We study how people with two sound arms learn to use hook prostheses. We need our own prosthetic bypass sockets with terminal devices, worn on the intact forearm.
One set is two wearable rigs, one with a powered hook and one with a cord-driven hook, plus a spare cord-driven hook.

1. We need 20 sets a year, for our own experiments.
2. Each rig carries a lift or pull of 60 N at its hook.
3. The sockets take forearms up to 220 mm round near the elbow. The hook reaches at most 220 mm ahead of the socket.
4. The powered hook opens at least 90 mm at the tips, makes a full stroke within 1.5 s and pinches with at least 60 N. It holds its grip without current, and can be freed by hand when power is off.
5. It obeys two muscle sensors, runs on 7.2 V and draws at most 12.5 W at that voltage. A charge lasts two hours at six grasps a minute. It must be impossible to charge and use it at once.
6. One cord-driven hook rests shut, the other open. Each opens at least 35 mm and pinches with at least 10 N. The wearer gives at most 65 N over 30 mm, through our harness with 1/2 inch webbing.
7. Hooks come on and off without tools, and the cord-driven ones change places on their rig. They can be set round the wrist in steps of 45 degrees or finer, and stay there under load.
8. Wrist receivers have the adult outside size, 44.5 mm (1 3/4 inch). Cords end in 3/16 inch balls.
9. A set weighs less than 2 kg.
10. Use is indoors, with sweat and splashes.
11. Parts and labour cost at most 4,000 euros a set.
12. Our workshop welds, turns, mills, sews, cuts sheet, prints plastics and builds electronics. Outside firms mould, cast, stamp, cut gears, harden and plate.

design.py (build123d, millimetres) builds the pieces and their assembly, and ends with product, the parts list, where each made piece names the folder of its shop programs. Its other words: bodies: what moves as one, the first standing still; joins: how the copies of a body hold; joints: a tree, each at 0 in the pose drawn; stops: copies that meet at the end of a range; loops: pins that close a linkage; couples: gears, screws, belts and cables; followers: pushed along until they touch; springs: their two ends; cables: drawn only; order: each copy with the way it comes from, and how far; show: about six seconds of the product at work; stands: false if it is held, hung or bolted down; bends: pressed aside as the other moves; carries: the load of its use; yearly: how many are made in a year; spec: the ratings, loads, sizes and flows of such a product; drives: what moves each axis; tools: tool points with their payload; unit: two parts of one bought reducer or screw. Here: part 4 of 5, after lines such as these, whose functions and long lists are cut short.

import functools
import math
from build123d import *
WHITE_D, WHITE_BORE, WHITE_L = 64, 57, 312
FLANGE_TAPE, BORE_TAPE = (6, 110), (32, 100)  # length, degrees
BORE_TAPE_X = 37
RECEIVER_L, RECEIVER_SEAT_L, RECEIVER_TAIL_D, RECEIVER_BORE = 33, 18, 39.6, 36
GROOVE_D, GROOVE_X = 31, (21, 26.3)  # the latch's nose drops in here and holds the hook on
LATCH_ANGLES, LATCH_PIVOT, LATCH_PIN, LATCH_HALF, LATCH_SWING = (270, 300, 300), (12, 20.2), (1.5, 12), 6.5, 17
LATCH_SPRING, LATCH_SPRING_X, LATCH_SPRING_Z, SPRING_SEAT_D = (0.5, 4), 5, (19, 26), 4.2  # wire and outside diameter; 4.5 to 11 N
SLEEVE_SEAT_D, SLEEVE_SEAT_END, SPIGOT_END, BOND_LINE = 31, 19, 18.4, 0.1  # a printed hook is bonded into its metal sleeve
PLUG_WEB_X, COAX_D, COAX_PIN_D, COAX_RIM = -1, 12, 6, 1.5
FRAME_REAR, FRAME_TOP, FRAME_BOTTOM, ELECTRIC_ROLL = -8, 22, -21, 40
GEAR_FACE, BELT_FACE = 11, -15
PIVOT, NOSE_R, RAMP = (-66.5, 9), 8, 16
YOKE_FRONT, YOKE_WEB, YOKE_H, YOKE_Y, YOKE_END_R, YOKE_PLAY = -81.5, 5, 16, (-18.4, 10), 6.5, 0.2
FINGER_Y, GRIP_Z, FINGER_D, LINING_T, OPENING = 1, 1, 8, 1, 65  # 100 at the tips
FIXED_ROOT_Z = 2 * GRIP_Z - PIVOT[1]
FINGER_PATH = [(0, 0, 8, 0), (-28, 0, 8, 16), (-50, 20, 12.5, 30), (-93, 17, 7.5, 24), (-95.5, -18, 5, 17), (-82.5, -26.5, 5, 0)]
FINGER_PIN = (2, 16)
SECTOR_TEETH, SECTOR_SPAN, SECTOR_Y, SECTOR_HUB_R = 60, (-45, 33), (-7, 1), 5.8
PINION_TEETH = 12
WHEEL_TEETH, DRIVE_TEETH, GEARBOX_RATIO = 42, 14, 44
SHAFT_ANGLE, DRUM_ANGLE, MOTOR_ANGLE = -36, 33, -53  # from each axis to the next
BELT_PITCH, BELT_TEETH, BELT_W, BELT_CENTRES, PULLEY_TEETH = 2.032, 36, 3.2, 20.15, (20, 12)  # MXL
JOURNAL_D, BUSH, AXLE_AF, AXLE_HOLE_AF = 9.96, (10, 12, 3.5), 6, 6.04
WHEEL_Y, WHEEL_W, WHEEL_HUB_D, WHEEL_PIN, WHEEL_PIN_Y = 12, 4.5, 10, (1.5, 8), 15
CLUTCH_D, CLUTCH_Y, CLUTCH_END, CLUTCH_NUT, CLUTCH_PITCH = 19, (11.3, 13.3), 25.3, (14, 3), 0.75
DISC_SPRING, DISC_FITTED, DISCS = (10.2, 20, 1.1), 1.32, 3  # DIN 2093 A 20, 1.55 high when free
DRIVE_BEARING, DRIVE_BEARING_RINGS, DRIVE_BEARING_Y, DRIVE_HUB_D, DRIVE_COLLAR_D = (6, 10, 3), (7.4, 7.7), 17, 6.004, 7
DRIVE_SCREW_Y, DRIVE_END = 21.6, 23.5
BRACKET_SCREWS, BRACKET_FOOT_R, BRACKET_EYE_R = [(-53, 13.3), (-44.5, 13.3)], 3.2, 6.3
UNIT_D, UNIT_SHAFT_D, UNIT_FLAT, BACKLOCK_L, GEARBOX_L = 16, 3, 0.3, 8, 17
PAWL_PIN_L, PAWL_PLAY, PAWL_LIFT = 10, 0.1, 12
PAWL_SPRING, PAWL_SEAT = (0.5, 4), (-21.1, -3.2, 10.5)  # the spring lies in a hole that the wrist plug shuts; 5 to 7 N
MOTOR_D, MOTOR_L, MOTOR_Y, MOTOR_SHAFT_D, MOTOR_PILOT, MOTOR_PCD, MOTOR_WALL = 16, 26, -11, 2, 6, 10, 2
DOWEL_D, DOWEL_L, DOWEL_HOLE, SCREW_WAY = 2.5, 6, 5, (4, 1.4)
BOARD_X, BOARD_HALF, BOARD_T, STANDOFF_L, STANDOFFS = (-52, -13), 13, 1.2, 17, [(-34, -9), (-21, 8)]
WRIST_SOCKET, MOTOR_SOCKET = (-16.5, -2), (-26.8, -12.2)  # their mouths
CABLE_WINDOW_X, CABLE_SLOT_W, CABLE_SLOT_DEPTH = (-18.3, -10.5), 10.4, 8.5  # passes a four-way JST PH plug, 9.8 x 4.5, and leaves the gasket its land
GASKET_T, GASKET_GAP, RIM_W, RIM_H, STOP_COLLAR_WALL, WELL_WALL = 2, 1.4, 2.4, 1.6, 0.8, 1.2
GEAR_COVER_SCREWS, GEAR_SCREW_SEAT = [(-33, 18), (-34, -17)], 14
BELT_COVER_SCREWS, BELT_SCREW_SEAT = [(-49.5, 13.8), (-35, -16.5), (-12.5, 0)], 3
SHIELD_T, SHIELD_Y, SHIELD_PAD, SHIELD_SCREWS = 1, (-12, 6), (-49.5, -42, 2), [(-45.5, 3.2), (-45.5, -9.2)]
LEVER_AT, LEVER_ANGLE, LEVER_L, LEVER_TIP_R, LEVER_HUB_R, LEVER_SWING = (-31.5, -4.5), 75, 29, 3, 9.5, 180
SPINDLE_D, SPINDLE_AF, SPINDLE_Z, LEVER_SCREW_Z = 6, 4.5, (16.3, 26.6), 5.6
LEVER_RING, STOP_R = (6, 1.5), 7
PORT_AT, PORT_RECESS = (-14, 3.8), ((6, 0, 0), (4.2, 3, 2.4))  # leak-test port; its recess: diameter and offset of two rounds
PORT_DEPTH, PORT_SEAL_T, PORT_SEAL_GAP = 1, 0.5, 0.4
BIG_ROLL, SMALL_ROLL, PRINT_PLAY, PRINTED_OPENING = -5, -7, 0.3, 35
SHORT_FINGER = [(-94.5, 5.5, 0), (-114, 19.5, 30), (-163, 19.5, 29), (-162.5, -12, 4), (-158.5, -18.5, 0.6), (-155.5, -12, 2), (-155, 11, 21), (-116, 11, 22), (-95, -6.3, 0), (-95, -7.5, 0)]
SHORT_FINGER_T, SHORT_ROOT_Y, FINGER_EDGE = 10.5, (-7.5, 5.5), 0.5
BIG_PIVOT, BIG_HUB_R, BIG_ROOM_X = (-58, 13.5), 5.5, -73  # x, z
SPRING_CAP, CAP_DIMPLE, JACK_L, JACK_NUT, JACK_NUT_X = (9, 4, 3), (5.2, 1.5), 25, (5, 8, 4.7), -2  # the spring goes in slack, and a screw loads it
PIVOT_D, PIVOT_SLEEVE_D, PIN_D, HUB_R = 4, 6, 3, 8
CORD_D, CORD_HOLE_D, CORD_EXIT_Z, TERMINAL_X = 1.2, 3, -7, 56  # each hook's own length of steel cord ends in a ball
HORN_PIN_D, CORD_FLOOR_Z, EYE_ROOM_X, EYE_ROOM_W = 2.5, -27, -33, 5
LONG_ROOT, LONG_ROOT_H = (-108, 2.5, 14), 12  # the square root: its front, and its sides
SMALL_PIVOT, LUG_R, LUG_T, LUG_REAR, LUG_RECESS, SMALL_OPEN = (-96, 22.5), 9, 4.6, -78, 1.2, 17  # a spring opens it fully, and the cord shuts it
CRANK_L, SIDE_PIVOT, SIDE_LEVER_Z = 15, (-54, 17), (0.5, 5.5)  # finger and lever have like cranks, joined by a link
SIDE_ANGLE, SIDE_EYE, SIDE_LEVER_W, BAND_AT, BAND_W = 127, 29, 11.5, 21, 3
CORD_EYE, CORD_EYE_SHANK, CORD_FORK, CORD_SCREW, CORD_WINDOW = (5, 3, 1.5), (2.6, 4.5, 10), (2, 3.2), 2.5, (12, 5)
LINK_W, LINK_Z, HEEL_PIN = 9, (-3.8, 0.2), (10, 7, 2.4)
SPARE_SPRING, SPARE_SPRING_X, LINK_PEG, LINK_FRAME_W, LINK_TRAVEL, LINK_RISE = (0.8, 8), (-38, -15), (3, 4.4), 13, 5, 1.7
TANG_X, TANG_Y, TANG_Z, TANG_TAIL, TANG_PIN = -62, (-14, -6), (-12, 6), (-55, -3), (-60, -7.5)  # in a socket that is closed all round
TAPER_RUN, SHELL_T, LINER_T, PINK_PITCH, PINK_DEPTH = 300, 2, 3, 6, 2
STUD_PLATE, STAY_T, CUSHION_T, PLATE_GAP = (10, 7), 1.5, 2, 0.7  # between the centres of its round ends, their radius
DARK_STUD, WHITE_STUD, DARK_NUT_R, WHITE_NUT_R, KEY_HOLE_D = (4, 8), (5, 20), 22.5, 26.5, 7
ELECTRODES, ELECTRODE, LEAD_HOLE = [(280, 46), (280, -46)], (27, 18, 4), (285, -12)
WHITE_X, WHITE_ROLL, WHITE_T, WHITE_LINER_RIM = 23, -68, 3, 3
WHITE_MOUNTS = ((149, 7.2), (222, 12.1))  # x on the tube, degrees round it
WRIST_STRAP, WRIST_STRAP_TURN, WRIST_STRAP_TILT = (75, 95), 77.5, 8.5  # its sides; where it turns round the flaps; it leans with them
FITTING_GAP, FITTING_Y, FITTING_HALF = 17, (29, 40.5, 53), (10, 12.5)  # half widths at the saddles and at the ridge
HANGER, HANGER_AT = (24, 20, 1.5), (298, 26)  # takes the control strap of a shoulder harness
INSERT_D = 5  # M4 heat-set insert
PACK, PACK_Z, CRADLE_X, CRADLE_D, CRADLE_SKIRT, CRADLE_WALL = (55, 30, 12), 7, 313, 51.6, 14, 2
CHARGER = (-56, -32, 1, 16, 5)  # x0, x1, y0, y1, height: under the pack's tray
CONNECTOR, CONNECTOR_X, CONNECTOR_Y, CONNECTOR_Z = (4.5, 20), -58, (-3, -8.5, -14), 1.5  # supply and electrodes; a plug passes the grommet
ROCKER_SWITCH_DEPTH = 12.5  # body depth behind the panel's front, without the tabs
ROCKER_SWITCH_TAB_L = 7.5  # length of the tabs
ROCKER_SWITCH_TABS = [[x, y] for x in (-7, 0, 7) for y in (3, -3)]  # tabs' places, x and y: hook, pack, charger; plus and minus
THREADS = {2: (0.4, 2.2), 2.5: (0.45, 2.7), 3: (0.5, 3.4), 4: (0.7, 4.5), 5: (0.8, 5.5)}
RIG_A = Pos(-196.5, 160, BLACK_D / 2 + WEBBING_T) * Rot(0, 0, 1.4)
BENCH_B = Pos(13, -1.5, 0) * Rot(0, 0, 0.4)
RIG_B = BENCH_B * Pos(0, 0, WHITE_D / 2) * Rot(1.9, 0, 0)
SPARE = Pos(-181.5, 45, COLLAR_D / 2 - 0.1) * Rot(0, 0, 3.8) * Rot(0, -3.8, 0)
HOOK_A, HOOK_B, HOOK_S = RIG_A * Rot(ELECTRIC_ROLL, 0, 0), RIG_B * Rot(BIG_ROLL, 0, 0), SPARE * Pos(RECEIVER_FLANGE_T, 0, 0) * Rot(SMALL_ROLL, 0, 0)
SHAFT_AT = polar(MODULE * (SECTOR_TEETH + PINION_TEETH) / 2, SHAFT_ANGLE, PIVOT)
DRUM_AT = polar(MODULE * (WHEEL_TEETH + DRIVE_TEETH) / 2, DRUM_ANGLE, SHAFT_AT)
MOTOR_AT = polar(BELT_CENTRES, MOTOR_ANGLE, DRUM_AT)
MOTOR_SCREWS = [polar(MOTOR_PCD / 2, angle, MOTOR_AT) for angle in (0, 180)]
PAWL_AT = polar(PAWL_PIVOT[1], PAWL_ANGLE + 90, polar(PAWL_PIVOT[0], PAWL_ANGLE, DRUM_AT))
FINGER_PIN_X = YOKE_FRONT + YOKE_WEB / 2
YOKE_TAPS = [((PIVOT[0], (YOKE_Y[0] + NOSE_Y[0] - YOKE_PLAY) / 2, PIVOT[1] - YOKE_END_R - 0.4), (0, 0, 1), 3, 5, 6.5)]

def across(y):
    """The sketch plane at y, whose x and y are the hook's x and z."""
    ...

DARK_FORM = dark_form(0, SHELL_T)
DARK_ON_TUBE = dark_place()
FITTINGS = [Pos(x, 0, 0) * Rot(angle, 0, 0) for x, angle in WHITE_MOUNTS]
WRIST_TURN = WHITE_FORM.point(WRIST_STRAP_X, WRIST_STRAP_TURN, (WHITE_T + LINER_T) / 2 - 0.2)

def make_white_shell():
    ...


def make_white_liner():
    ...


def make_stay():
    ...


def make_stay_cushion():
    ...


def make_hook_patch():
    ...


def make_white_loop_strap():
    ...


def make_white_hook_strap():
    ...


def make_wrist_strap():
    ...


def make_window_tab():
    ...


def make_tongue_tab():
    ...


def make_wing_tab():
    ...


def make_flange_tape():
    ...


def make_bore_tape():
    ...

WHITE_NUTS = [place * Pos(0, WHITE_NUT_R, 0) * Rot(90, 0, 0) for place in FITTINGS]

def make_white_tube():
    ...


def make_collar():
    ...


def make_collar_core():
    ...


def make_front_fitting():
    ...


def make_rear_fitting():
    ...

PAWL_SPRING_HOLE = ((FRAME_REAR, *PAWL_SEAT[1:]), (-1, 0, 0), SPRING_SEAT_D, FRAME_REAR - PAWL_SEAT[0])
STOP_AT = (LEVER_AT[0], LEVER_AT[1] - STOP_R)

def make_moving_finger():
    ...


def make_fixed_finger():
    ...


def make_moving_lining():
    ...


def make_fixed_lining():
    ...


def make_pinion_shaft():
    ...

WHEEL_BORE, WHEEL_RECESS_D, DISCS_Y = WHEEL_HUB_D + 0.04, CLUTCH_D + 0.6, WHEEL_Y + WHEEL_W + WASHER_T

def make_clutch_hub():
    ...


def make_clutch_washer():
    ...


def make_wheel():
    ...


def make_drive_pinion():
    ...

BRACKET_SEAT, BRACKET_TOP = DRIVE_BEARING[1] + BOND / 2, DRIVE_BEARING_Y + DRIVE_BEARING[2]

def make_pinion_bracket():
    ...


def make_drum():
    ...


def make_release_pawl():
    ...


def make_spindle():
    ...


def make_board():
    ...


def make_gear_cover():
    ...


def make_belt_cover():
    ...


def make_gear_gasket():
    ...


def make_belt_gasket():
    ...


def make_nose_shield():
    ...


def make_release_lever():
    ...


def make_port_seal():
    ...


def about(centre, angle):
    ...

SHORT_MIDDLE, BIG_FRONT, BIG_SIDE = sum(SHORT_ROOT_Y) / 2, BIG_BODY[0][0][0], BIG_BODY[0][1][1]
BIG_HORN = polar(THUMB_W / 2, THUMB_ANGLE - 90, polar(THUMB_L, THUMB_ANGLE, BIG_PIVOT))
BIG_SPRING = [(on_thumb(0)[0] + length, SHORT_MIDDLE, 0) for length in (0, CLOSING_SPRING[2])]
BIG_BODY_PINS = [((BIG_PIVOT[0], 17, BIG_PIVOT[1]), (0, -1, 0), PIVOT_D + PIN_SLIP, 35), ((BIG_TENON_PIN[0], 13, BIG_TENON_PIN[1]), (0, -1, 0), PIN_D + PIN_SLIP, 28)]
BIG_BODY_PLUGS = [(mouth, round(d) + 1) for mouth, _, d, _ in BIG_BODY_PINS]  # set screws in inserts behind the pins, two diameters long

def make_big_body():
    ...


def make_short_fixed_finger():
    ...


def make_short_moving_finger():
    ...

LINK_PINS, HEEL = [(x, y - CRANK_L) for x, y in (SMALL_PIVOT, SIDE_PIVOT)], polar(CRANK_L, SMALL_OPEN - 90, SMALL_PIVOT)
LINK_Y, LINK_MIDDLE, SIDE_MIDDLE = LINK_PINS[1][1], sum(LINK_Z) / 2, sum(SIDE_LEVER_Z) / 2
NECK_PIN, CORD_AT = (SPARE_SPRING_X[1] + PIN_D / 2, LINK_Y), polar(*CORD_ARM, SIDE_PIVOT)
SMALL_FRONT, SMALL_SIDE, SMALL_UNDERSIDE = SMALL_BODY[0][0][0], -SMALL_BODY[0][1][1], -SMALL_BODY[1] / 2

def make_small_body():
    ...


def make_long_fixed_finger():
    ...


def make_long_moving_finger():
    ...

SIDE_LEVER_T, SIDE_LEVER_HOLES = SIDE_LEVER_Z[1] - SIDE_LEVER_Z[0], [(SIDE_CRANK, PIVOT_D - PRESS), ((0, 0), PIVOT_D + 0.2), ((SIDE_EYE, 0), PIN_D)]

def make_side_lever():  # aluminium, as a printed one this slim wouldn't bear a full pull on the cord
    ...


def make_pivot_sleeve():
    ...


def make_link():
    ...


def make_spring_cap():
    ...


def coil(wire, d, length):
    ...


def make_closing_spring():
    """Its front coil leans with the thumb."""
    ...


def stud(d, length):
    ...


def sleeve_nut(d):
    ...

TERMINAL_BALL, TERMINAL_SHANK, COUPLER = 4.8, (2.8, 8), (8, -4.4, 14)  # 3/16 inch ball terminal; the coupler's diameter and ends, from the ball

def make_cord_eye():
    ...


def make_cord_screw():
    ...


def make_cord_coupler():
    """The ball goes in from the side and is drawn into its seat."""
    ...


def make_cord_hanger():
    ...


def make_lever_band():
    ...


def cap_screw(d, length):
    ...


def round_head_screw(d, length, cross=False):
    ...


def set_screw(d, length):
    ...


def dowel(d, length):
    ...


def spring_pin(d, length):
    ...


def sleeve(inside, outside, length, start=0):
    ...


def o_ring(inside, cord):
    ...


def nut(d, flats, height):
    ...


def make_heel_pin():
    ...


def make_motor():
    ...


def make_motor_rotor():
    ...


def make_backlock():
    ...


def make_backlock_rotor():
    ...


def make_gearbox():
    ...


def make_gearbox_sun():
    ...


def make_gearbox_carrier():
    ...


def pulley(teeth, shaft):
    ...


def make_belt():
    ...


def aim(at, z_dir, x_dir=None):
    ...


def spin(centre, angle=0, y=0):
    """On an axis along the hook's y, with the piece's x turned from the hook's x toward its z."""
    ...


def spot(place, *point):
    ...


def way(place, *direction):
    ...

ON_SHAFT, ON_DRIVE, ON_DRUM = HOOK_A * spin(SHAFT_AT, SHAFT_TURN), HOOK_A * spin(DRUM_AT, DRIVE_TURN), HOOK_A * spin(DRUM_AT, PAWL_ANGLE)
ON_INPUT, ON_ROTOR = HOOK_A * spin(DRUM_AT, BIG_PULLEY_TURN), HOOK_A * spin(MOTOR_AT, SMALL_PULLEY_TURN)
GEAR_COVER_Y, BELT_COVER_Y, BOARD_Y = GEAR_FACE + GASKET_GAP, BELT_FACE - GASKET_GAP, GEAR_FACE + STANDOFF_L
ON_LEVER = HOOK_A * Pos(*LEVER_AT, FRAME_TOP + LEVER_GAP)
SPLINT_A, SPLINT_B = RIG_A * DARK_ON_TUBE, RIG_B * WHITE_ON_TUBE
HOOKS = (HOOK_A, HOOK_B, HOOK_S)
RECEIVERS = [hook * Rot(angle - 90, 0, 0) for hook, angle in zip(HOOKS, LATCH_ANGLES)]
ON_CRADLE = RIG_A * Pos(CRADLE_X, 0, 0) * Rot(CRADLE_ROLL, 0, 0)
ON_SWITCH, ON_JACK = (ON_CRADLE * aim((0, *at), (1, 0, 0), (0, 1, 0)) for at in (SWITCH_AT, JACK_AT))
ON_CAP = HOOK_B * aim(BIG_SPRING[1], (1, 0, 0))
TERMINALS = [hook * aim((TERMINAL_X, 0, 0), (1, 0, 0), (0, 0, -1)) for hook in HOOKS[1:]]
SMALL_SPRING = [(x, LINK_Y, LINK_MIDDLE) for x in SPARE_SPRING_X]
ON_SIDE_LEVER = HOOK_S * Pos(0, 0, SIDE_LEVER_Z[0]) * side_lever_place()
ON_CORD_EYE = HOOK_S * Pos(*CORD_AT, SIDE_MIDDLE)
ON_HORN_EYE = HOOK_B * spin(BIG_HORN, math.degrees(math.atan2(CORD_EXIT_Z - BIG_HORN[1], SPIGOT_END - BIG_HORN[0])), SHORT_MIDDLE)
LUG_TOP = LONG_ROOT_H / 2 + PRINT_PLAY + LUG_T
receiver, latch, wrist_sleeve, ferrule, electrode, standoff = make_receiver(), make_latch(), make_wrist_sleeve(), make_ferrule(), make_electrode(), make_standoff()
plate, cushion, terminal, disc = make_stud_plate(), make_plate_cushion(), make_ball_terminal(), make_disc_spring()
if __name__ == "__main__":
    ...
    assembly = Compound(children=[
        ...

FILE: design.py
        HOOK_A * aim((*YOKE_TAPS[0][0][:2], PIVOT[1] - AXLE_AF / 2 - 3), (0, 0, -1)) * set_screw(3, 3),  # Axle set screw-1
        *[HOOK_A * aim((YOKE_FRONT, FINGER_Y, z), (-1, 0, 0), (0, 0, 1)) * ferrule for z in (PIVOT[1], FIXED_ROOT_Z)],  # Ferrule
        *[HOOK_A * aim((FINGER_PIN_X, FINGER_Y, z), (0, 1, 0)) * spring_pin(*FINGER_PIN) for z in (PIVOT[1], FIXED_ROOT_Z)],  # Finger pin
        HOOK_A * Pos(YOKE_FRONT + YOKE_WEB, FINGER_Y, GRIP_Z) * make_moving_finger(),  # Moving finger-1
        HOOK_A * Pos(YOKE_FRONT + YOKE_WEB, FINGER_Y, GRIP_Z) * make_fixed_finger(),  # Fixed finger-1
        HOOK_A * Pos(YOKE_FRONT + YOKE_WEB, FINGER_Y, GRIP_Z) * make_moving_lining(),  # Moving lining-1
        HOOK_A * Pos(YOKE_FRONT + YOKE_WEB, FINGER_Y, GRIP_Z) * make_fixed_lining(),  # Fixed lining-1
        ON_SHAFT * make_pinion_shaft(),  # Pinion shaft-1
        ON_SHAFT * make_wheel(),  # Gear wheel-1
        ON_SHAFT * make_clutch_hub(),  # Clutch hub-1
        ON_SHAFT * aim((0, 0, WHEEL_PIN_Y), (1, 0, 0)) * spring_pin(*WHEEL_PIN),  # Wheel pin-1
        ON_SHAFT * Pos(0, 0, WHEEL_Y + WHEEL_W) * make_clutch_washer(),  # Clutch washer-1
        *[ON_SHAFT * Pos(0, 0, DISCS_Y + (k + k % 2) * DISC_FITTED) * Rot(180 * k, 0, 0) * disc for k in range(DISCS)],  # Clutch spring
        ON_SHAFT * Pos(0, 0, DISCS_Y + DISCS * DISC_FITTED) * nut(WHEEL_HUB_D, *CLUTCH_NUT),  # Clutch nut-1
        ON_DRIVE * make_drive_pinion(),  # Drive pinion-1
        ON_DRIVE * aim((UNIT_SHAFT_D / 2 - UNIT_FLAT + 2.5, 0, DRIVE_SCREW_Y), (1, 0, 0)) * set_screw(2, 2.5),  # Pinion set screw-1
        ON_DRIVE * sleeve(DRIVE_BEARING_RINGS[1], *DRIVE_BEARING[1:], DRIVE_BEARING_Y),  # Pinion bearing outer ring-1
        ON_DRIVE * sleeve(DRIVE_BEARING[0], DRIVE_BEARING_RINGS[0], DRIVE_BEARING[2], DRIVE_BEARING_Y),  # Pinion bearing inner ring-1
        HOOK_A * make_pinion_bracket(),  # Pinion bracket-1
        *[HOOK_A * spin(at, 0, BRACKET_TOP) * cap_screw(3, 14) for at in BRACKET_SCREWS],  # Bracket screw
        ON_DRUM * make_drum(),  # Drum-1
        HOOK_A * make_release_pawl(),  # Release pawl-1
        HOOK_A * spin(PAWL_AT, 0, -0.3 - PAWL_PIN_L) * dowel(DOWEL_D, PAWL_PIN_L),  # Pawl pin-1
        HOOK_A * aim(PAWL_SEAT, (1, 0, 0)) * coil(*PAWL_SPRING, FRAME_REAR - PAWL_SEAT[0]),  # Pawl spring-1
        ON_DRUM * make_gearbox(),  # Gearbox-1
        ON_DRIVE * make_gearbox_carrier(),  # Gearbox carrier-1
        ON_INPUT * make_gearbox_sun(),  # Gearbox sun-1
        ON_DRUM * make_backlock(),  # Backlock-1
        ON_INPUT * make_backlock_rotor(),  # Backlock rotor-1
        ON_INPUT * pulley(PULLEY_TEETH[0], UNIT_SHAFT_D),  # Large pulley-1
        ON_ROTOR * pulley(PULLEY_TEETH[1], MOTOR_SHAFT_D),  # Motor pulley-1
        HOOK_A * spin(DRUM_AT, MOTOR_ANGLE) * make_belt(),  # Belt-1
        HOOK_A * spin(MOTOR_AT) * make_motor(),  # Motor-1
        ON_ROTOR * make_motor_rotor(),  # Motor rotor-1
        *[HOOK_A * aim((x, MOTOR_Y - MOTOR_WALL, z), (0, -1, 0)) * cap_screw(2, 5) for x, z in MOTOR_SCREWS],  # Motor screw
        *[HOOK_A * spin(at, 0, GEAR_FACE) * standoff for at in STANDOFFS],  # Standoff
        HOOK_A * across(BOARD_Y + BOARD_T).location * make_board(),  # Controller board-1
        *[HOOK_A * spin(at, 0, BOARD_Y + BOARD_T) * cap_screw(2, 5) for at in STANDOFFS],  # Board screw
        HOOK_A * across(GEAR_FACE + GASKET_T).location * make_gear_gasket(),  # Gear gasket-1
        HOOK_A * across(BELT_FACE).location * make_belt_gasket(),  # Belt gasket-1
        HOOK_A * Pos(0, GEAR_COVER_Y, 0) * make_gear_cover(),  # Gear cover-1
        HOOK_A * Pos(0, BELT_COVER_Y, 0) * make_belt_cover(),  # Belt cover-1
        *[HOOK_A * spin(at, 0, GEAR_COVER_Y + GEAR_SCREW_SEAT) * cap_screw(2.5, 20) for at in GEAR_COVER_SCREWS],  # Gear cover screw
        *[HOOK_A * aim((x, BELT_COVER_Y - BELT_SCREW_SEAT, z), (0, -1, 0)) * cap_screw(2, 8) for x, z in BELT_COVER_SCREWS],  # Belt cover screw
        HOOK_A * make_nose_shield(),  # Nose shield-1
        *[HOOK_A * Pos(x, y, FRAME_TOP + SHIELD_T) * round_head_screw(2, 5, True) for x, y in SHIELD_SCREWS],  # Shield screw
        HOOK_A * Pos(*LEVER_AT) * make_spindle(),  # Release spindle-1
        ON_LEVER * make_release_lever(),  # Release lever-1
        ON_LEVER * Pos(0, 0, 0.4) * o_ring(*LEVER_RING),  # Lever O-ring-1
        ON_LEVER * Pos(0, 0, LEVER_SCREW_Z) * round_head_screw(3, 6, True),  # Lever screw-1
        HOOK_A * Pos(*STOP_AT, FRAME_TOP - 4) * dowel(DOWEL_D, DOWEL_L),  # Lever stop pin-1
        HOOK_A * Pos(*PORT_AT, FRAME_TOP - PORT_DEPTH) * make_port_seal(),  # Port seal-1
        HOOK_A * Pos(*PORT_AT, FRAME_TOP - PORT_DEPTH + PORT_SEAL_GAP) * round_head_screw(2.5, 5, True),  # Port screw-1

        RIG_B * make_white_tube(),  # White tube-1
        RIG_B * Pos(-FLANGE_TAPE[0], 0, 0) * Rot(85, 0, 0) * make_flange_tape(),  # Flange tape-1
        RIG_B * Pos(BORE_TAPE_X, 0, 0) * Rot(135, 0, 0) * make_bore_tape(),  # Bore tape-1
        RIG_B * FITTINGS[0] * make_front_fitting(),  # Front fitting-1
        RIG_B * FITTINGS[1] * make_rear_fitting(),  # Rear fitting-1
        *[RIG_B * place * aim((0, WHITE_D / 2 + FITTING_GAP + WHITE_T + STAY_T, 0), (0, -1, 0)) * stud(*WHITE_STUD) for place in FITTINGS],  # Fitting screw
        *[RIG_B * place * sleeve_nut(WHITE_STUD[0]) for place in WHITE_NUTS],  # Fitting nut
        TERMINALS[0] * make_cord_coupler(),  # Cord coupler-1
        BENCH_B * Pos(*HANGER_AT) * make_cord_hanger(),  # Cord hanger-1
        SPLINT_B * make_white_shell(),  # White shell-1
        SPLINT_B * make_white_liner(),  # White liner-1
        SPLINT_B * make_stay(),  # Stay-1
        SPLINT_B * make_stay_cushion(),  # Stay cushion-1
        SPLINT_B * make_hook_patch(),  # Hook patch-1
        SPLINT_B * make_white_loop_strap(),  # White loop strap-1
        SPLINT_B * make_white_hook_strap(),  # White hook strap-1
        SPLINT_B * Pos(WRIST_TURN.X, 0, WRIST_TURN.Z) * Rot(0, -WRIST_STRAP_TILT, 0) * make_wrist_strap(),  # Wrist strap-1
        SPLINT_B * make_window_tab(),  # Window tab-1
        SPLINT_B * make_tongue_tab(),  # Tongue tab-1
        SPLINT_B * make_wing_tab(),  # Wing tab-1
        HOOK_B * make_big_body(),  # Big hook body-1
        HOOK_B * make_short_fixed_finger(),  # Short fixed finger-1
        HOOK_B * make_short_moving_finger(),  # Short moving finger-1
        HOOK_B * aim(*BIG_BODY_PINS[0][:2]) * dowel(PIVOT_D, BIG_BODY_PINS[0][3]),  # Pivot pin-1
        HOOK_B * aim(*BIG_BODY_PINS[1][:2]) * dowel(PIN_D, BIG_BODY_PINS[1][3]),  # Tenon pin-1
        HOOK_B * aim(BIG_BODY_PLUGS[0][0], (0, 1, 0)) * Pos(0, 0, 10) * set_screw(5, 10),  # Pivot set screw-1
        HOOK_B * aim(BIG_BODY_PLUGS[1][0], (0, 1, 0)) * Pos(0, 0, 8) * set_screw(4, 8),  # Tenon set screw-1
        HOOK_B * aim(BIG_BODY_PLUGS[0][0], (0, 1, 0)) * Pos(0, 0, 10) * sleeve(5, 6, 10, -10),  # Pivot insert-1
        HOOK_B * aim(BIG_BODY_PLUGS[1][0], (0, 1, 0)) * Pos(0, 0, 8) * sleeve(4, 5, 8, -8),  # Tenon insert-1
        HOOK_B * spin(BIG_HORN, 0, SHORT_MIDDLE - 6) * dowel(HORN_PIN_D, 12),  # Horn pin-1
        ON_HORN_EYE * make_cord_eye(),  # Cord eye-2
        HOOK_B * aim(BIG_SPRING[0], (1, 0, 0), (0, 0, -1)) * make_closing_spring(),  # Closing spring-1
        ON_CAP * make_spring_cap(),  # Spring cap-1
        ON_CAP * Pos(0, 0, SPRING_CAP[2] - CAP_DIMPLE[1] + JACK_L) * set_screw(5, JACK_L),  # Jack screw-1
        HOOK_B * aim((JACK_NUT_X, SHORT_MIDDLE, 0), (1, 0, 0), (0, 1, 0)) * nut(*JACK_NUT),  # Jack nut-1

        SPARE * make_collar(),  # Collar-1
        HOOK_S * Pos(RECEIVER_L, 0, 0) * make_collar_core(),  # Collar core-1
        HOOK_S * make_small_body(),  # Small hook body-1
        HOOK_S * make_long_fixed_finger(),  # Long fixed finger-1
        HOOK_S * about(SMALL_PIVOT, -SMALL_OPEN) * make_long_moving_finger(),  # Long moving finger-1
        HOOK_S * spin(TANG_PIN, 0, -19) * dowel(PIN_D, 20),  # Tang pin-1
        HOOK_S * Pos(*SMALL_PIVOT, LUG_TOP - LUG_RECESS) * round_head_screw(4, 20),  # Pivot screw-1
        HOOK_S * Pos(*SMALL_PIVOT, LUG_T - LUG_TOP) * sleeve(4, INSERT_D, 4, -4),  # Lug insert-1
        HOOK_S * Pos(*SMALL_PIVOT) * make_pivot_sleeve(),  # Pivot sleeve-1
        ON_SIDE_LEVER * make_side_lever(),  # Side lever-1
        ON_SIDE_LEVER * Pos(BAND_AT, 0, (SIDE_LEVER_Z[1] - SIDE_LEVER_Z[0]) / 2) * make_lever_band(),  # Lever band-1
        HOOK_S * Pos(*SIDE_PIVOT, -16) * dowel(PIVOT_D, 30),  # Side lever pin-1
        HOOK_S * Pos(0, 0, LINK_Z[0]) * make_link(),  # Link-1
        HOOK_S * Pos(*LINK_PINS[0], -LONG_ROOT_H / 2) * make_heel_pin(),  # Heel pin-1
        HOOK_S * Pos(*LINK_PINS[1], SIDE_LEVER_Z[1] - 10) * dowel(PIVOT_D, 10),  # Link pin-1
        ON_CORD_EYE * make_cord_eye(),  # Cord eye-1
        HOOK_S * Pos(*CORD_AT, SIDE_LEVER_Z[0]) * make_cord_screw(),  # Cord screw-1
        HOOK_S * Pos(*NECK_PIN, SMALL_UNDERSIDE + 3) * dowel(PIN_D, 24),  # Neck pin-1
        HOOK_S * aim(SMALL_SPRING[0], (1, 0, 0)) * coil(*SPARE_SPRING, math.dist(*SMALL_SPRING)),  # Spare opening spring-1
    ])


# ======== Product
def made(name, material, finish, **more):
    return {name: {"folder": name.lower().replace(" ", "_"), "material": material, "finish": finish, **more}}


def unit(name, material, finish, grams, **more):
    return {"bought": name, "material": material, "finish": finish, "grams": grams, **more}


def thread(d, start, end, male=False, pitch=None):
    return {"male": male, "d": d, "pitch": pitch or THREADS[d][0], "from": list(start), "to": list(end)}


def each(name, count, first=1):
    return [f"{name}-{k}" for k in range(first, first + count)]


def ones(*names):
    return [f"{name}-1" for name in names]


def hinge(name, on, moves, place, at, axis, **more):
    return {"name": name, "type": "hinge", "on": on, "moves": moves, "at": spot(place, *at), "axis": way(place, *axis), **more}


def wrist(name, hook, k):
    return hinge(name, "frame", hook, HOOKS[k], (GROOVE_X[0] / 2, 0, 0), X, after={LATCHES[k]: LATCH_HALF}, holds_by=[f"Latch-{k + 1}", SHANKS[k]])


def drive_hinge(name, centre):
    return hinge(name, "electric hook", name, HOOK_A, (centre[0], 0, centre[1]), Y)


def put(copies, place=None, side=None, travel=40, **more):
    return {"put": [copies] if isinstance(copies, str) else copies, **({"from": way(place, *side), "travel": travel} if side else {}), **more}


def group(name, *steps):
    return {"group": name, "steps": list(steps)}


def lead(d, colour, *stations):
    return {"d": d, "finish": colour, "through": [[body, spot(place, *at), way(place, *direction)] for body, place, at, direction in stations]}


def wrist_steps(k, hook, *more):
    """The receiver is built up on its hook's shank, and the hook clocks it in the tube while the glue sets."""
    place, (body, buffer, spring, pawl, pin) = RECEIVERS[k], (f"{name}-{k + 1}" for name in ("Receiver", "Latch buffer", "Latch spring", "Latch", "Latch pin"))
    return [group(f"wrist {k + 1}", hook, put(f"@{hook['group']}"), put(body, place, X), put(buffer, place, Z, 15), put(spring, place, Z, 15),
                  put(pawl, place, Z, 20), put(pin, place, Y, 25), *more), put(f"@wrist {k + 1}", place, MX)]


def in_cradle(x, y, z, direction):
    return "frame", ON_CRADLE, (x, y, z), direction


def at_tab(k, direction):
    return "frame", ON_SWITCH, (*ROCKER_SWITCH_TABS[k], -ROCKER_SWITCH_DEPTH - ROCKER_SWITCH_TAB_L), direction


def wrist_lead(d, colour, y):
    """From a connector to the coaxial plug, with one spare turn, so that the cradle comes out of the tube."""
    loop = [in_cradle(-130 + 13 * dx, y + 3 + 0.6 * k, 13 * dz, (dz, 0, -dx)) for k, (dx, dz) in enumerate(((0, -1), (-1, 0), (0, 1), (1, 0), (0, -1)))]
    return lead(d, colour, in_cradle(CONNECTOR_X, y, CONNECTOR_Z, MX), *loop, in_cradle(RECEIVER_L + COAX_RIM - CRADLE_X, y - CONNECTOR_Y[1], 0, MX))


def electrode_lead(at, side, plug_y):
    edge, hole = at[1] - math.copysign(ELECTRODE[1] / 2, at[1]), RIG_A * DARK_ON_TUBE * DARK_FORM.seat(*LEAD_HOLE)
    toward = (0, -math.copysign(1, at[1]), 0)
    over = [("frame", SPLINT_A * DARK_FORM.seat(at[0] + side, y), (0, 0, SHELL_T + LINER_T + 1), toward) for y in (edge, LEAD_HOLE[1] - 6 * toward[1])]
    slack = [in_cradle(-45, plug_y, -17, MX), in_cradle(-70, plug_y, -17, MX), in_cradle(-75, plug_y, -12, Z), in_cradle(-70, plug_y, -7, X), in_cradle(CONNECTOR_REAR + 2, plug_y, -8.5, X),
             in_cradle(CONNECTOR_REAR + 7, plug_y, -3.5, Z), in_cradle(CONNECTOR_REAR, plug_y, CONNECTOR_Z, MX)]
    return lead(1.6, "grey rubber", *over, ("frame", hole, (side, 0, 0), MZ), ("frame", hole, (side, 0, -9), MZ), *slack)


X, Y, Z, MX, MY, MZ = (1, 0, 0), (0, 1, 0), (0, 0, 1), (-1, 0, 0), (0, -1, 0), (0, 0, -1)
MOTOR = "coreless DC motor 16 x 26, graphite brushes, 7.2 V, 2 ohm, 12700 rpm free, 5.3 mN m at 1 A"
GEARBOX = f"planetary gearbox 16 mm, {GEARBOX_RATIO}:1, 0.6 N m, 0.9 N m at peaks, output in ball bearings for 80 N radial"
MR106 = "miniature ball bearing MR106 ZZ, 6 x 10 x 3, 220 N static"
BACKLOCK = "roller backlock (reverse-locking clutch) 16 x 8, 0.05 N m"
SWITCH = "rectangular rocker switch 21 x 15, cut-out 19.2 x 13, 2-pole changeover, 6 A"
BLACK, WHITE, YELLOW = "#1c1c1f plastic", "#f4f0ea plastic", "#e6d816 plastic"
BLACK_CLOTH, WHITE_CLOTH = "#1d1d1f fabric", "#f6f3ee fabric"
SECTOR_RATIO, WHEEL_RATIO = SECTOR_TEETH / PINION_TEETH, WHEEL_TEETH / DRIVE_TEETH
SADDLE = (YOKE_FRONT + YOKE_WEB + FINGER_PATH[-2][0] + FINGER_D / 2, 0, GRIP_Z - FINGER_PATH[-2][2])
PACK_FRONT, CONNECTOR_REAR = -CRADLE_WALL - PRINT_PLAY - PACK[0], CONNECTOR_X + CONNECTOR[1]
LATCHES, SHANKS = ("latch", "printed latch", "spare latch"), ("Wrist plug-1", "Wrist sleeve-1", "Wrist sleeve-2")

ON_REAR_FITTING, ON_MOUNTS = RIG_B * FITTINGS[1], RIG_B * Rot(sum(angle for _, angle in WHITE_MOUNTS) / 2, 0, 0)

product = {
    "name": "Prosthetic bypass sockets with terminal devices",
    "yearly": 20,
    "pieces": {
        **made("Black tube", "PETG", "#201d1b plastic"), **made("White tube", "PETG", WHITE), **made("Collar", "PETG", WHITE), **made("Collar core", "PETG", BLACK),
        **made("Front fitting", "PETG", YELLOW), **made("Rear fitting", "PETG", YELLOW), **made("Cradle", "PETG", BLACK),
        **made("Dark shell", "ABS", "#3a3836 plastic"), **made("White shell", "ABS", WHITE), **made("Stay", "aluminium 5052-H32", "#1a1a1c anodised"),
        **made("Dark liner", "foam", "#2b2523 fabric"), **made("White liner", "foam", BLACK_CLOTH),
        **made("Stud plate", "aluminium 5052-H32", "#1a1a1c anodised"), **made("Plate cushion", "foam", "#2b2523 fabric"), **made("Stay cushion", "foam", BLACK_CLOTH),
        **made("Tube strap", "fabric", WHITE_CLOTH), **made("Front strap", "fabric", WHITE_CLOTH),
        **made("Dark hook strap", "fabric", BLACK_CLOTH), **made("Dark loop strap", "fabric", WHITE_CLOTH), **made("Dark hook patch", "fabric", BLACK_CLOTH),
        **made("White hook strap", "fabric", BLACK_CLOTH), **made("White loop strap", "fabric", WHITE_CLOTH),
        **made("Hook patch", "fabric", BLACK_CLOTH), **made("Wrist strap", "fabric", WHITE_CLOTH), **made("Window tab", "fabric", BLACK_CLOTH),
        **made("Tongue tab", "fabric", BLACK_CLOTH), **made("Wing tab", "fabric", BLACK_CLOTH),
        **made("Front wrap", "fabric", WHITE_CLOTH), **made("Flange tape", "fabric", WHITE_CLOTH), **made("Bore tape", "fabric", WHITE_CLOTH),
        **made("Receiver", "aluminium 6061-T6", "#1a1a1c anodised"), **made("Wrist plug", "aluminium 6061-T6", "#1a1a1c anodised"),
        **made("Wrist sleeve", "aluminium 6061-T6", "#1a1a1c anodised"), **made("Latch", "stainless steel 303", "stainless steel"),
        **made("Gear frame", "aluminium 7075-T6", "aluminium"), **made("Belt frame", "aluminium 7075-T6", "aluminium"), **made("Yoke", "aluminium 7075-T6", "aluminium"),
        **made("Ferrule", "stainless steel 303", "stainless steel"),
        **made("Moving finger", "aluminium 6061-T6", "polished aluminium"), **made("Fixed finger", "aluminium 6061-T6", "polished aluminium"),
        **made("Sector gear", "alloy steel 42CrMo4", "steel"), **made("Pinion shaft", "alloy steel 42CrMo4", "steel"),
        **made("Gear wheel", "alloy steel 42CrMo4", "steel"), **made("Drive pinion", "alloy steel 42CrMo4", "steel"),
        **made("Hexagon axle", "alloy steel 42CrMo4", "nickel steel"), **made("Drum", "alloy steel 42CrMo4", "steel"),
        **made("Release spindle", "stainless steel 303", "stainless steel"), **made("Clutch hub", "phosphor bronze", "bronze"),
        **made("Gear cover", "PA12", BLACK), **made("Belt cover", "PA12", BLACK), **made("Nose shield", "PA12", BLACK), **made("Release lever", "PA12", BLACK),
        **made("Gear gasket", "foam", "black rubber"), **made("Belt gasket", "foam", "black rubber"), **made("Port seal", "rubber NBR", "black rubber"),
        **made("Controller board", "FR4", "green"),
        **made("Big hook body", "PETG", BLACK), **made("Short fixed finger", "PETG", BLACK), **made("Short moving finger", "PETG", BLACK), **made("Spring cap", "aluminium 6061-T6", "aluminium"),
        **made("Small hook body", "PETG", BLACK), **made("Long fixed finger", "PETG", BLACK), **made("Long moving finger", "PETG", BLACK),
        **made("Side lever", "aluminium 6061-T6", "#1a1a1c anodised"), **made("Link", "PETG", BLACK), **made("Pivot sleeve", "stainless steel 303", "stainless steel"),
        **made("Clutch washer", "phosphor bronze", "bronze"), **made("Pinion bracket", "aluminium 6061-T6", "aluminium"), **made("Release pawl", "stainless steel 420", "stainless steel"),

        "Closing spring": unit("compression spring 1.8 x 13 x 56, 12 active coils, ends ground, 6.3 N/mm", "spring steel", "spring steel", 9.5),
        "Spare opening spring": unit("compression spring 0.8 x 8 x 40, 12 active coils, 0.93 N/mm", "spring steel", "spring steel", 1.2),
        "Latch spring": unit("compression spring 0.5 x 4 x 8.5, 5 active coils, 3 N/mm", "spring steel", "spring steel", 0.1),
        "Latch buffer": unit("polyurethane spring rod 2.5, 90 Shore A, cut 6.2 long, 20 N/mm", "rubber", "black rubber", 0.04, flexible=True),
        "Pawl spring": unit("compression spring 0.5 x 4 x 17, 12 active coils, 1.2 N/mm", "spring steel", "spring steel", 0.2),
        "Clutch spring": unit("disc spring DIN 2093 A 20, 20 x 10.2 x 1.1, 1520 N", "spring steel", "spring steel", 2),
        "Clutch nut": unit("thin nut M10 x 0.75, 14 across flats, 3 high, steel", "steel", "zinc steel", 2.3, threads=[thread(WHEEL_HUB_D, (0, 0, 0), (0, 0, CLUTCH_NUT[1]), pitch=CLUTCH_PITCH)]),
        "Ball terminal": unit("swaged ball terminal 3/16 inch for 1.2 mm cable", "stainless steel", "stainless steel", 0.7),
        "Cord eye": unit("swaged flat eye terminal for 1.2 mm cable, hole 3", "stainless steel", "stainless steel", 0.4),
        "Cord screw": unit("slotted headless screw with shank ISO 2342 M2.5 x 5", "stainless steel", "stainless steel", 0.17, threads=[thread(CORD_SCREW, (0, 0, 3.5), (0, 0, SIDE_LEVER_T), True)]),
        "Cord coupler": unit("swivelling ball receiver 3/16 inch, crimped on 1.2 mm cable", "stainless steel", "stainless steel", 4.5),
        "Cord hanger": unit("cable hanger for 1/2 inch webbing, crimped on 1.2 mm cable", "stainless steel", "stainless steel", 4),
        "Motor": unit(MOTOR, "steel", "nickel steel", 20, threads=[thread(2, (side * MOTOR_PCD / 2, 0, MOTOR_Y), (side * MOTOR_PCD / 2, 0, MOTOR_Y + 3.6)) for side in (1, -1)]),
        "Motor rotor": unit(MOTOR, "copper", "copper", 6),
        "Gearbox": unit(GEARBOX, "steel", "steel", 14), "Gearbox sun": unit(GEARBOX, "steel", "steel", 1), "Gearbox carrier": unit(GEARBOX, "steel", "steel", 7),
        "Backlock": unit(BACKLOCK, "steel", "blackened steel", 6), "Backlock rotor": unit(BACKLOCK, "steel", "steel", 4),
        "Large pulley": unit("timing pulley MXL, 20 teeth, 3.2 mm belt, D bore 3", "aluminium 6061", "aluminium", 1.5),
        "Motor pulley": unit("timing pulley MXL, 12 teeth, 3.2 mm belt, D bore 2", "aluminium 6061", "aluminium", 0.5),
        "Belt": unit("timing belt MXL, 3.2 wide, endless, 73.2 long, 36 teeth", "rubber", "black rubber", 0.3, flexible=True),
        "Pivot bush": unit("wrapped composite bush 10 x 12 x 3.5", "bronze", "bronze", 0.9),
        "Bearing outer ring": {"bought": "BEARING 695"}, "Bearing inner ring": {"bought": "BEARING 695"},
        "Pinion bearing outer ring": unit(MR106, "bearing steel", "steel", 0.45), "Pinion bearing inner ring": unit(MR106, "bearing steel", "steel", 0.25),
        "Moving lining": unit("nitrile lining strip 9 x 1, cut to length", "rubber NBR", "#3a3634 rubber", 1, flexible=True),
        "Fixed lining": unit("nitrile lining strip 17 x 1, cut to length", "rubber NBR", "#3a3634 rubber", 2, flexible=True),
        "Coaxial plug": unit("coaxial wrist plug, slip ring with four bands, 3 A", "PA6", "black plastic", 7),
        "Coaxial socket": unit("coaxial wrist socket, slip ring with four wipers, 3 A, lead with JST PH plug", "PA6", "black plastic", 5),
        "Electrode": unit("active myoelectric sensor 27 x 18, 6 to 8.4 V, 0 to 4.5 V out", "ABS", "dark grey plastic", 4.5),
        "Battery pack": unit("lithium-ion battery pack 7.2 V 0.9 Ah, 12 x 30 x 55, with protection board, PTC fuse and thermistor, 3 A", "plastic", "blue plastic", 42),
        "Switch": unit(SWITCH, "pa66", "black plastic", 4), "Switch rocker": unit(SWITCH, "pa66", "black plastic", 1),
        "Charger": unit("charger module for two lithium-ion cells, 9 to 24 V in, CC/CV 8.4 V 0.45 A, thermistor input, reverse blocking", "FR4", "green plastic", 3),
        "Lead connector": unit("keyed in-line connector 4.5 x 20, plug and socket, 3-pole, 3 A", "PA6", "black plastic", 0.8),
        "Charging socket": {"bought": "JACK 5.5x2.1"},
        "Socket nut": unit("panel nut M8 x 1, 10 across flats", "brass", "nickel", 0.6, threads=[thread(8, (0, 0, 0), (0, 0, 2), pitch=1)]),
        "Grommet": unit("rubber grommet for a 10 mm hole, 10 x 7, 2 mm panel", "rubber", "black rubber", 0.6, flexible=True),
        "Lever band": unit("elastic band 3 x 0.8", "rubber NR", "white", 0.1, flexible=True),
        "Standoff": unit("male-female hexagon standoff M2 x 17 + 4, 4 across flats, brass", "brass", "brass", 1.9,
                         threads=[thread(2, (0, 0, 0), (0, 0, -4), True), thread(2, (0, 0, STANDOFF_L), (0, 0, STANDOFF_L - 6))]),
        "Finger pin": unit("slotted spring pin ISO 8752 2 x 16, heavy duty, 2.82 kN", "spring steel", "spring steel", 0.23, flexible=True),
        "Wheel pin": unit("slotted spring pin ISO 8752 1.5 x 8, heavy duty, 1.58 kN", "spring steel", "spring steel", 0.07, flexible=True),
        "Latch pin": unit("hinge pin 1.5 x 12, knurled 2 long at one end", "stainless steel", "stainless steel", 0.17),
        "Pivot O-ring": {"bought": "ORING 10x1.2"}, "Wrist O-ring": {"bought": "ORING 33x2"}, "Lever O-ring": {"bought": "ORING 6x1.5"},
        "Jack screw": {"bought": "ISO4026 M5x25"}, "Jack nut": {"bought": "ISO4032 M5"}, "Lug insert": {"bought": "INSERT M4x4"},
        "Splint nut": unit("sleeve nut M4 x 10, flat head 12, hexagon socket 3, steel", "steel", "nickel steel", 2.8, threads=[thread(4, (0, 0, -10), (0, 0, -2.5))]),
        "Fitting nut": unit("sleeve nut M5 x 15, flat head 14, hexagon socket 4, steel", "steel", "nickel steel", 4.8, threads=[thread(5, (0, 0, -15), (0, 0, -2.7))]),
        "Splint screw": {"bought": "STUD M4x8"}, "Fitting screw": {"bought": "STUD M5x20"}, "Pivot screw": {"bought": "ISO7380 M4x20", "finish": "stainless steel"},
        "Cradle screw": {"bought": "TAPPING 2.9x9.5"}, "Wrist screw": {"bought": "ISO4762 M3x12"}, "Frame screw": {"bought": "ISO4762 M3x12"},
        "Motor screw": {"bought": "ISO4762 M2x5"}, "Board screw": {"bought": "ISO4762 M2x5"}, "Bracket screw": {"bought": "ISO4762 M3x14"},
        "Gear cover screw": {"bought": "ISO4762 M2.5x20"}, "Belt cover screw": {"bought": "ISO4762 M2x8"},
        "Shield screw": {"bought": "ISO7045 M2x5", "finish": "stainless steel"}, "Lever screw": {"bought": "ISO7045 M3x6", "finish": "stainless steel"},
        "Port screw": {"bought": "ISO7045 M2.5x5", "finish": "stainless steel"},
        "Axle set screw": {"bought": "ISO4026 M3x3"}, "Pinion set screw": {"bought": "ISO4026 M2x2.5"},
        "Frame dowel": {"bought": "ISO2338 2.5x6"}, "Lever stop pin": {"bought": "ISO2338 2.5x6"}, "Pawl pin": {"bought": "ISO2338 2.5x10"},
        "Pivot pin": {"bought": "ISO2338 4x35"}, "Tenon pin": {"bought": "ISO2338 3x28"}, "Link pin": {"bought": "ISO2338 4x10"},
        "Pivot set screw": {"bought": "ISO4026 M5x10"}, "Tenon set screw": {"bought": "ISO4026 M4x8"}, "Pivot insert": {"bought": "INSERT M5x10"}, "Tenon insert": {"bought": "INSERT M4x8"},
        "Horn pin": unit("grooved pin ISO 8740 2.5 x 12", "steel", "steel", 0.5), "Tang pin": unit("grooved pin ISO 8740 3 x 20", "steel", "steel", 1.1),
        "Side lever pin": unit("half-length grooved pin ISO 8741 4 x 30", "steel", "steel", 2.9), "Neck pin": unit("half-length grooved pin ISO 8741 3 x 24", "steel", "steel", 1.3),
        "Heel pin": unit("round-head grooved pin ISO 8746 4 x 10", "steel", "steel", 1.4),
    },
    "bodies": {
        "frame": ones("Black tube", "White tube", "Collar"),
        "electric hook": [*ones("Gear frame", "Belt frame", "Wrist plug", "Wrist O-ring", "Coaxial socket", "Fixed finger", "Fixed lining", "Drum", "Gearbox", "Backlock", "Belt", "Motor",
                                "Controller board", "Gear gasket", "Belt gasket", "Gear cover", "Belt cover", "Nose shield", "Lever stop pin", "Port seal", "Port screw",
                                "Pinion bracket", "Pinion bearing outer ring", "Pawl pin", "Pawl spring"),
                          "Ferrule-2", "Finger pin-2", *each("Wrist screw", 4), *each("Frame screw", 3), *each("Belt cover screw", 3), *each("Bearing outer ring", 3),
                          *[copy for name in ("Frame dowel", "Pivot bush", "Pivot O-ring", "Bracket screw", "Motor screw", "Standoff", "Board screw", "Gear cover screw", "Shield screw") for copy in each(name, 2)]],
        "electric finger": ones("Yoke", "Sector gear", "Hexagon axle", "Axle set screw", "Ferrule", "Finger pin", "Moving finger", "Moving lining"),
        "pinion shaft": [*ones("Pinion shaft", "Gear wheel", "Wheel pin", "Clutch hub", "Clutch washer", "Clutch nut"), *each("Clutch spring", DISCS), *each("Bearing inner ring", 3)],
        "gearbox output": ones("Gearbox carrier", "Drive pinion", "Pinion set screw", "Pinion bearing inner ring"),
        "gearbox input": ones("Backlock rotor", "Gearbox sun", "Large pulley"),
        "motor rotor": ones("Motor rotor", "Motor pulley"),
        "release lever": ones("Release spindle", "Release lever", "Lever screw", "Lever O-ring"),
        "pawl": ones("Release pawl"),
        "rocker": ones("Switch rocker"),
        **{name: [f"Latch-{k}"] for k, name in enumerate(LATCHES, 1)},
        "printed hook": [*ones("Big hook body", "Short fixed finger", "Pivot pin", "Tenon pin", "Pivot set screw", "Tenon set screw", "Pivot insert", "Tenon insert",
                               "Closing spring", "Spring cap", "Jack screw", "Jack nut", "Wrist sleeve"), "Wrist O-ring-2"],
        "printed finger": ones("Short moving finger", "Horn pin"),
        "horn eye": ["Cord eye-2"],
        "spare hook": [*ones("Small hook body", "Long fixed finger", "Tang pin", "Pivot screw", "Pivot sleeve", "Lug insert", "Side lever pin", "Spare opening spring", "Neck pin"),
                       "Wrist sleeve-2", "Wrist O-ring-3"],
        "spare finger": ones("Long moving finger", "Heel pin"),
        "side lever": ones("Side lever", "Lever band", "Link pin", "Cord screw"),
        "cord eye": ones("Cord eye"),
        "link": ones("Link"),
    },
    "joins": [
        *[[f"Receiver-{k}", tube, "glue"] for k, tube in enumerate(ones("Black tube", "White tube", "Collar"), 1)],
        *[join for k in (1, 2, 3) for join in ([f"Latch pin-{k}", f"Receiver-{k}", "press"], [f"Latch buffer-{k}", f"Receiver-{k}", "glue"])],
        ["Wrist sleeve-1", "Big hook body-1", "glue"], ["Wrist sleeve-2", "Small hook body-1", "glue"],
        *[join for k in (1, 2) for join in ([f"Splint screw-{k}", f"Stud plate-{k}", "press"], [f"Stud plate-{k}", "Dark shell-1", "glue"], [f"Plate cushion-{k}", f"Stud plate-{k}", "glue"],
                                            [f"Fitting screw-{k}", "Stay-1", "press"])],
        *[[copy, "Cradle-1", "glue"] for copy in each("Lead connector", 3)],
        # Retaining compound holds the units in the drum, the bearing in its bracket, and the drive pinion, whose set screw alone wouldn't bear 0.6 N m; heat frees them.
        # Each rear strap is bonded to one wall only; the loop strap that is sewn to it closes on the hook patch of the other wall.
        *[[*ones(a, b), "glue"] for a, b in (
            ("Gearbox", "Drum"), ("Backlock", "Drum"), ("Drive pinion", "Gearbox carrier"), ("Collar core", "Collar"), ("Coaxial plug", "Receiver"), ("Coaxial socket", "Wrist plug"), ("Front wrap", "Black tube"), ("Tube strap", "Black tube"),
            ("Dark liner", "Dark shell"), ("Dark hook strap", "Dark shell"), ("White liner", "White shell"), ("Stay", "White shell"), ("Hook patch", "White shell"), ("White hook strap", "White shell"),
            ("Dark hook patch", "Dark shell"), ("Stay cushion", "Stay"), ("Charger", "Cradle"), ("Pinion bearing outer ring", "Pinion bracket"),
            ("Tongue tab", "White shell"), ("Bore tape", "White tube"), ("Moving lining", "Moving finger"), ("Fixed lining", "Fixed finger"))],
        *[[copy, "Dark shell-1", "glue"] for copy in each("Electrode", 2)], ["Flange tape-1", "Receiver-2", "glue"],
        ["Battery pack-1", "Cradle-1", "glue"],  # double-sided tape, which peels off
        *[[*ones(a, b), "sew"] for a, b in (("Front strap", "Dark liner"), ("Dark loop strap", "Dark hook strap"), ("White loop strap", "White hook strap"),
                                            ("Wrist strap", "White liner"), ("Window tab", "Wrist strap"), ("Wing tab", "White liner"))],
        ["Switch-1", "Cradle-1", "snap"],
        *[[f"Pivot bush-{k}", frame, "press"] for k, frame in enumerate(ones("Belt frame", "Gear frame"), 1)],
        *[[copy, "Pinion shaft-1", "press"] for copy in each("Bearing inner ring", 3)], ["Pinion bearing inner ring-1", "Drive pinion-1", "press"],
        *[[copy, "Belt frame-1", "press"] for copy in (*each("Frame dowel", 2), "Lever stop pin-1", "Pawl pin-1")],
        ["Ferrule-2", "Gear frame-1", "press"], ["Finger pin-2", "Gear frame-1", "press"], ["Finger pin-2", "Fixed finger-1", "press"],
        # The sun is only pushed on its flatted shaft, the band is stretched over its lever, and inserts are melted in
        *[[*ones(a, b), "press"] for a, b in (
            ("Ferrule", "Yoke"), ("Finger pin", "Yoke"), ("Finger pin", "Moving finger"), ("Wheel pin", "Clutch hub"), ("Wheel pin", "Pinion shaft"),
            ("Large pulley", "Backlock rotor"), ("Gearbox sun", "Backlock rotor"), ("Motor pulley", "Motor rotor"), ("Jack nut", "Big hook body"),
            ("Pivot insert", "Big hook body"), ("Tenon insert", "Big hook body"), ("Horn pin", "Short moving finger"), ("Tang pin", "Small hook body"), ("Tang pin", "Long fixed finger"), ("Lug insert", "Small hook body"),
            ("Side lever pin", "Small hook body"), ("Heel pin", "Long moving finger"), ("Link pin", "Side lever"), ("Lever band", "Side lever"), ("Neck pin", "Small hook body"))],
    ],
    # The wrists are anodised on both faces and greased, and lock every 30 degrees. The payload on a fingertip asks 1.5 N m: 100 N on the key.
    "joints": [
        *[hinge(name, "frame", name, place, (LATCH_PIVOT[0], 0, LATCH_PIVOT[1]), MY, range=[0, LATCH_SWING]) for name, place in zip(LATCHES, RECEIVERS)],
        wrist("wrist", "electric hook", 0),
        hinge("finger", "electric hook", "electric finger", HOOK_A, (PIVOT[0], 0, PIVOT[1]), Y, range=[0, OPENING]),
        drive_hinge("pinion shaft", SHAFT_AT), drive_hinge("gearbox output", DRUM_AT), drive_hinge("gearbox input", DRUM_AT), drive_hinge("motor rotor", MOTOR_AT),
        hinge("release", "electric hook", "release lever", ON_LEVER, (0, 0, 0), Z, range=[0, LEVER_SWING], holds_by=["Lever O-ring-1", "Belt frame-1"]),
        hinge("pawl", "electric hook", "pawl", HOOK_A, (PAWL_AT[0], PAWL_SEAT[1], PAWL_AT[1]), Y, range=[0, PAWL_LIFT]),
        hinge("switch", "frame", "rocker", ON_SWITCH, (0, 0, 0.75), Y, range=[0, 22], holds_by=["Switch rocker-1", "Switch-1"]),
        wrist("printed wrist", "printed hook", 1),
        hinge("printed finger", "printed hook", "printed finger", HOOK_B, (BIG_PIVOT[0], 0, BIG_PIVOT[1]), MY, range=[0, PRINTED_OPENING]),
        hinge("horn eye", "printed finger", "horn eye", ON_HORN_EYE, (0, 0, 0), Z, slack=True),
        wrist("spare wrist", "spare hook", 2),
        hinge("spare finger", "spare hook", "spare finger", HOOK_S, (*SMALL_PIVOT, 0), MZ, range=[-SMALL_OPEN, PRINTED_OPENING - SMALL_OPEN]),
        hinge("side lever", "spare hook", "side lever", HOOK_S, (*SIDE_PIVOT, SIDE_LEVER_Z[0]), MZ),
        hinge("link", "spare finger", "link", HOOK_S, (*LINK_PINS[0], LINK_MIDDLE), Z),
        hinge("cord eye", "side lever", "cord eye", ON_CORD_EYE, (0, 0, 0), Z, slack=True),
    ],
    "loops": [{"between": ["link", "side lever"], "at": spot(HOOK_S, *LINK_PINS[1], LINK_MIDDLE), "axis": way(HOOK_S, *Z)}],
    "stops": [{"joint": "finger", "at": 0, "between": ones("Moving lining", "Fixed lining")},
              {"joint": "finger", "at": OPENING, "between": ones("Sector gear", "Belt frame")},
              *[{"joint": "release", "at": at, "between": ones("Release lever", "Lever stop pin")} for at in (0, LEVER_SWING)],
              *[{"joint": name, "at": at, "between": [f"Latch-{k}", f"Receiver-{k}"]} for k, name in enumerate(LATCHES, 1) for at in (0, LATCH_SWING)],
              {"joint": "printed finger", "at": 0, "between": ones("Short moving finger", "Short fixed finger")},
              {"joint": "printed finger", "at": PRINTED_OPENING, "between": ones("Short moving finger", "Big hook body")},
              {"joint": "spare finger", "at": -SMALL_OPEN, "between": ones("Long moving finger", "Long fixed finger")},
              {"joint": "spare finger", "at": PRINTED_OPENING - SMALL_OPEN, "between": ones("Side lever", "Small hook body")}],
    "couples": [{"follows": "pinion shaft", "drive": "finger", "ratio": -SECTOR_RATIO, "between": ones("Pinion shaft", "Sector gear")},
                {"follows": "gearbox output", "drive": "pinion shaft", "ratio": -WHEEL_RATIO, "between": ones("Drive pinion", "Gear wheel")},
                {"follows": "gearbox input", "drive": "gearbox output", "ratio": GEARBOX_RATIO, "between": ones("Gearbox sun", "Gearbox carrier"), "unit": True},
                {"follows": "motor rotor", "drive": "gearbox input", "between": ones("Motor pulley", "Large pulley"), "belt": "Belt-1"}],
    "followers": [{"joint": "pawl", "between": ones("Release pawl", "Release spindle"), "toward": -1}],
    "bends": [[f"Latch buffer-{k}", f"Latch-{k}"] for k in (1, 2, 3)],
    # 1100:1 at 63 %: 5.3 mN m give 3.7 N m, and the controller's mean of 1.6 A gives 5.9 N m: 64 N at the tips, and 0.42 N m at the gearbox.
    # The free stroke takes 1 s. The backlock holds the grip without current. A blow, or 90 N at the tips, slips the clutch at 0.57 N m on the gearbox.
    "drives": [{"joint": "finger", "by": ones("Motor", "Motor rotor"), "rated": 3.7, "peak": 5.9, "speed": 65, "brake": True}],
    "tools": [{"on": "Fixed finger-1", "at": spot(HOOK_A, *SADDLE), "payload_kg": 6.1}, {"on": "Short fixed finger-1", "at": spot(HOOK_B, SHORT_FINGER[6][0], 0, SHORT_FINGER_T / 2), "payload_kg": 6.1}],
    "springs": [{"copy": "Closing spring-1", "from": ["printed finger", spot(HOOK_B, *BIG_SPRING[0])], "to": ["printed hook", spot(HOOK_B, *BIG_SPRING[1])]},
                {"copy": "Spare opening spring-1", "from": ["link", spot(HOOK_S, *SMALL_SPRING[0])], "to": ["spare hook", spot(HOOK_S, *SMALL_SPRING[1])]},
                {"copy": "Pawl spring-1", "from": ["pawl", spot(HOOK_A, *PAWL_SEAT)], "to": ["electric hook", spot(HOOK_A, *PAWL_SPRING_HOLE[0])]},
                *[{"copy": f"Latch spring-{k + 1}", "from": ["frame", spot(place, LATCH_SPRING_X, 0, LATCH_SPRING_Z[0])], "to": [LATCHES[k], spot(place, LATCH_SPRING_X, 0, LATCH_SPRING_Z[1])]}
                  for k, place in enumerate(RECEIVERS)]],
    # Rails: 7.2 V (6 to 8.4), 3 A, from the protected pack through the rocker switch, which is the stop, and the coaxial wrist to J1; 5 V, 10 mA, from U2 on the board.
    # Charging: 9 to 24 V at the socket, then 8.4 V, 0.45 A from the charger, which reads the pack's thermistor. Both poles of the pack go to the hook or to the charger, never to both.
    # Motor: 1 A rated, from the bridge Q1 to Q4 (12 A) and its gate driver U3 through J2. Comparator U4 cuts off at 1.7 A, under the plugs' 2 A, and switches on again at 1.5 A, for a mean of 1.6 A; U1 reads R1 and stops at the ends of travel.
    # The backlock needs no output; there is no encoder or fan.
    # Electrodes: a three-core lead each (7.2 V, ground, signal), by its connector on the cradle to the coaxial plug; both signals go on through the wrist and J1 to the ATtiny412 (U1).
    "cables": [
        *[lead(1.3, colour, in_cradle(PACK_FRONT, y, 13, MX), in_cradle(PACK_FRONT - 10, y, 4, MZ), in_cradle(PACK_FRONT, y, -5, X), at_tab(tab, Z))
          for y, tab, colour in ((6, 2, "red rubber"), (3, 3, "black rubber"))],
        lead(1, "yellow rubber", in_cradle(PACK_FRONT, 9, 13, MX), in_cradle(PACK_FRONT - 7, 9, 8, MZ), in_cradle(CHARGER[0], 9, 2.5, X)),
        lead(2.2, "black rubber", ("frame", ON_JACK, (0, 0, -13), MZ), in_cradle(-25, -6, -13, Y), in_cradle(-36, 10, -12, MX), in_cradle(-46, 12, 0, Z)),
        *[lead(1.3, colour, at_tab(4 + pole, MZ), in_cradle(CHARGER[1], 9 + 5 * pole, 2.5 - pole, MX)) for pole, colour in enumerate(("red rubber", "black rubber"))],
        *[lead(1.3, colour, at_tab(pole, MZ), in_cradle(CONNECTOR_REAR, CONNECTOR_Y[0], CONNECTOR_Z + 0.7 - 1.4 * pole, MX)) for pole, colour in enumerate(("red rubber", "black rubber"))],
        wrist_lead(2.2, "black rubber", CONNECTOR_Y[0]), *[wrist_lead(1.6, "grey rubber", y) for y in CONNECTOR_Y[1:]],
        electrode_lead(ELECTRODES[0], 1, CONNECTOR_Y[1]), electrode_lead(ELECTRODES[1], -1, CONNECTOR_Y[2]),
        *[lead(1, colour, ("electric hook", HOOK_A, (FRAME_REAR + 2, 2, pin), MX), ("electric hook", HOOK_A, (CABLE_WINDOW_X[1], 1, 2 * pin), MX),
               ("electric hook", HOOK_A, (WRIST_SOCKET[0], 7, 2 * pin), Y), ("electric hook", HOOK_A, (WRIST_SOCKET[0], BOARD_Y, WRIST_SOCKET[1] + 2 * pin), Y))
          for pin, colour in ((1.5, "red rubber"), (0.5, "black rubber"), (-0.5, "yellow rubber"), (-1.5, "blue rubber"))],
        *[lead(1, colour, ("electric hook", HOOK_A, (MOTOR_AT[0] + 5 - side, MOTOR_Y + MOTOR_L, MOTOR_AT[1]), Y), ("electric hook", HOOK_A, (MOTOR_AT[0] + 4 - side, BOARD_Y - 4, MOTOR_SOCKET[1] - 2), (-1, 0.3, -1.5)),
               ("electric hook", HOOK_A, (MOTOR_AT[0], BOARD_Y - 3, MOTOR_SOCKET[1] - 4.5 + side / 2), MX), ("electric hook", HOOK_A, (MOTOR_SOCKET[0] + side, BOARD_Y - 2, MOTOR_SOCKET[1]), Z),
               ("electric hook", HOOK_A, (MOTOR_SOCKET[0] + side, BOARD_Y, MOTOR_SOCKET[1] + 7), (0, 1, 2)))
          for side, colour in ((1, "red rubber"), (-1, "black rubber"))],
        # Coated steel cord. The short hook opens with 42 to 55 N over 23 mm. The spare shuts from 44 open with 6 to 12 N over 16 mm, and 60 N pinch with 14 N.
        # Either hook's ball clips into the coupler through the front cut-out; parked in the collar, the spare's keeps its fingers half shut.
        lead(CORD_D, "light grey plastic", ("horn eye", ON_HORN_EYE, (CORD_EYE_SHANK[2], 0, 0), X),
             ("printed hook", HOOK_B, (SPIGOT_END, SHORT_MIDDLE, CORD_EXIT_Z), (6, 0, 1)), ("frame", TERMINALS[0], (0, 0, -TERMINAL_SHANK[1]), Z)),
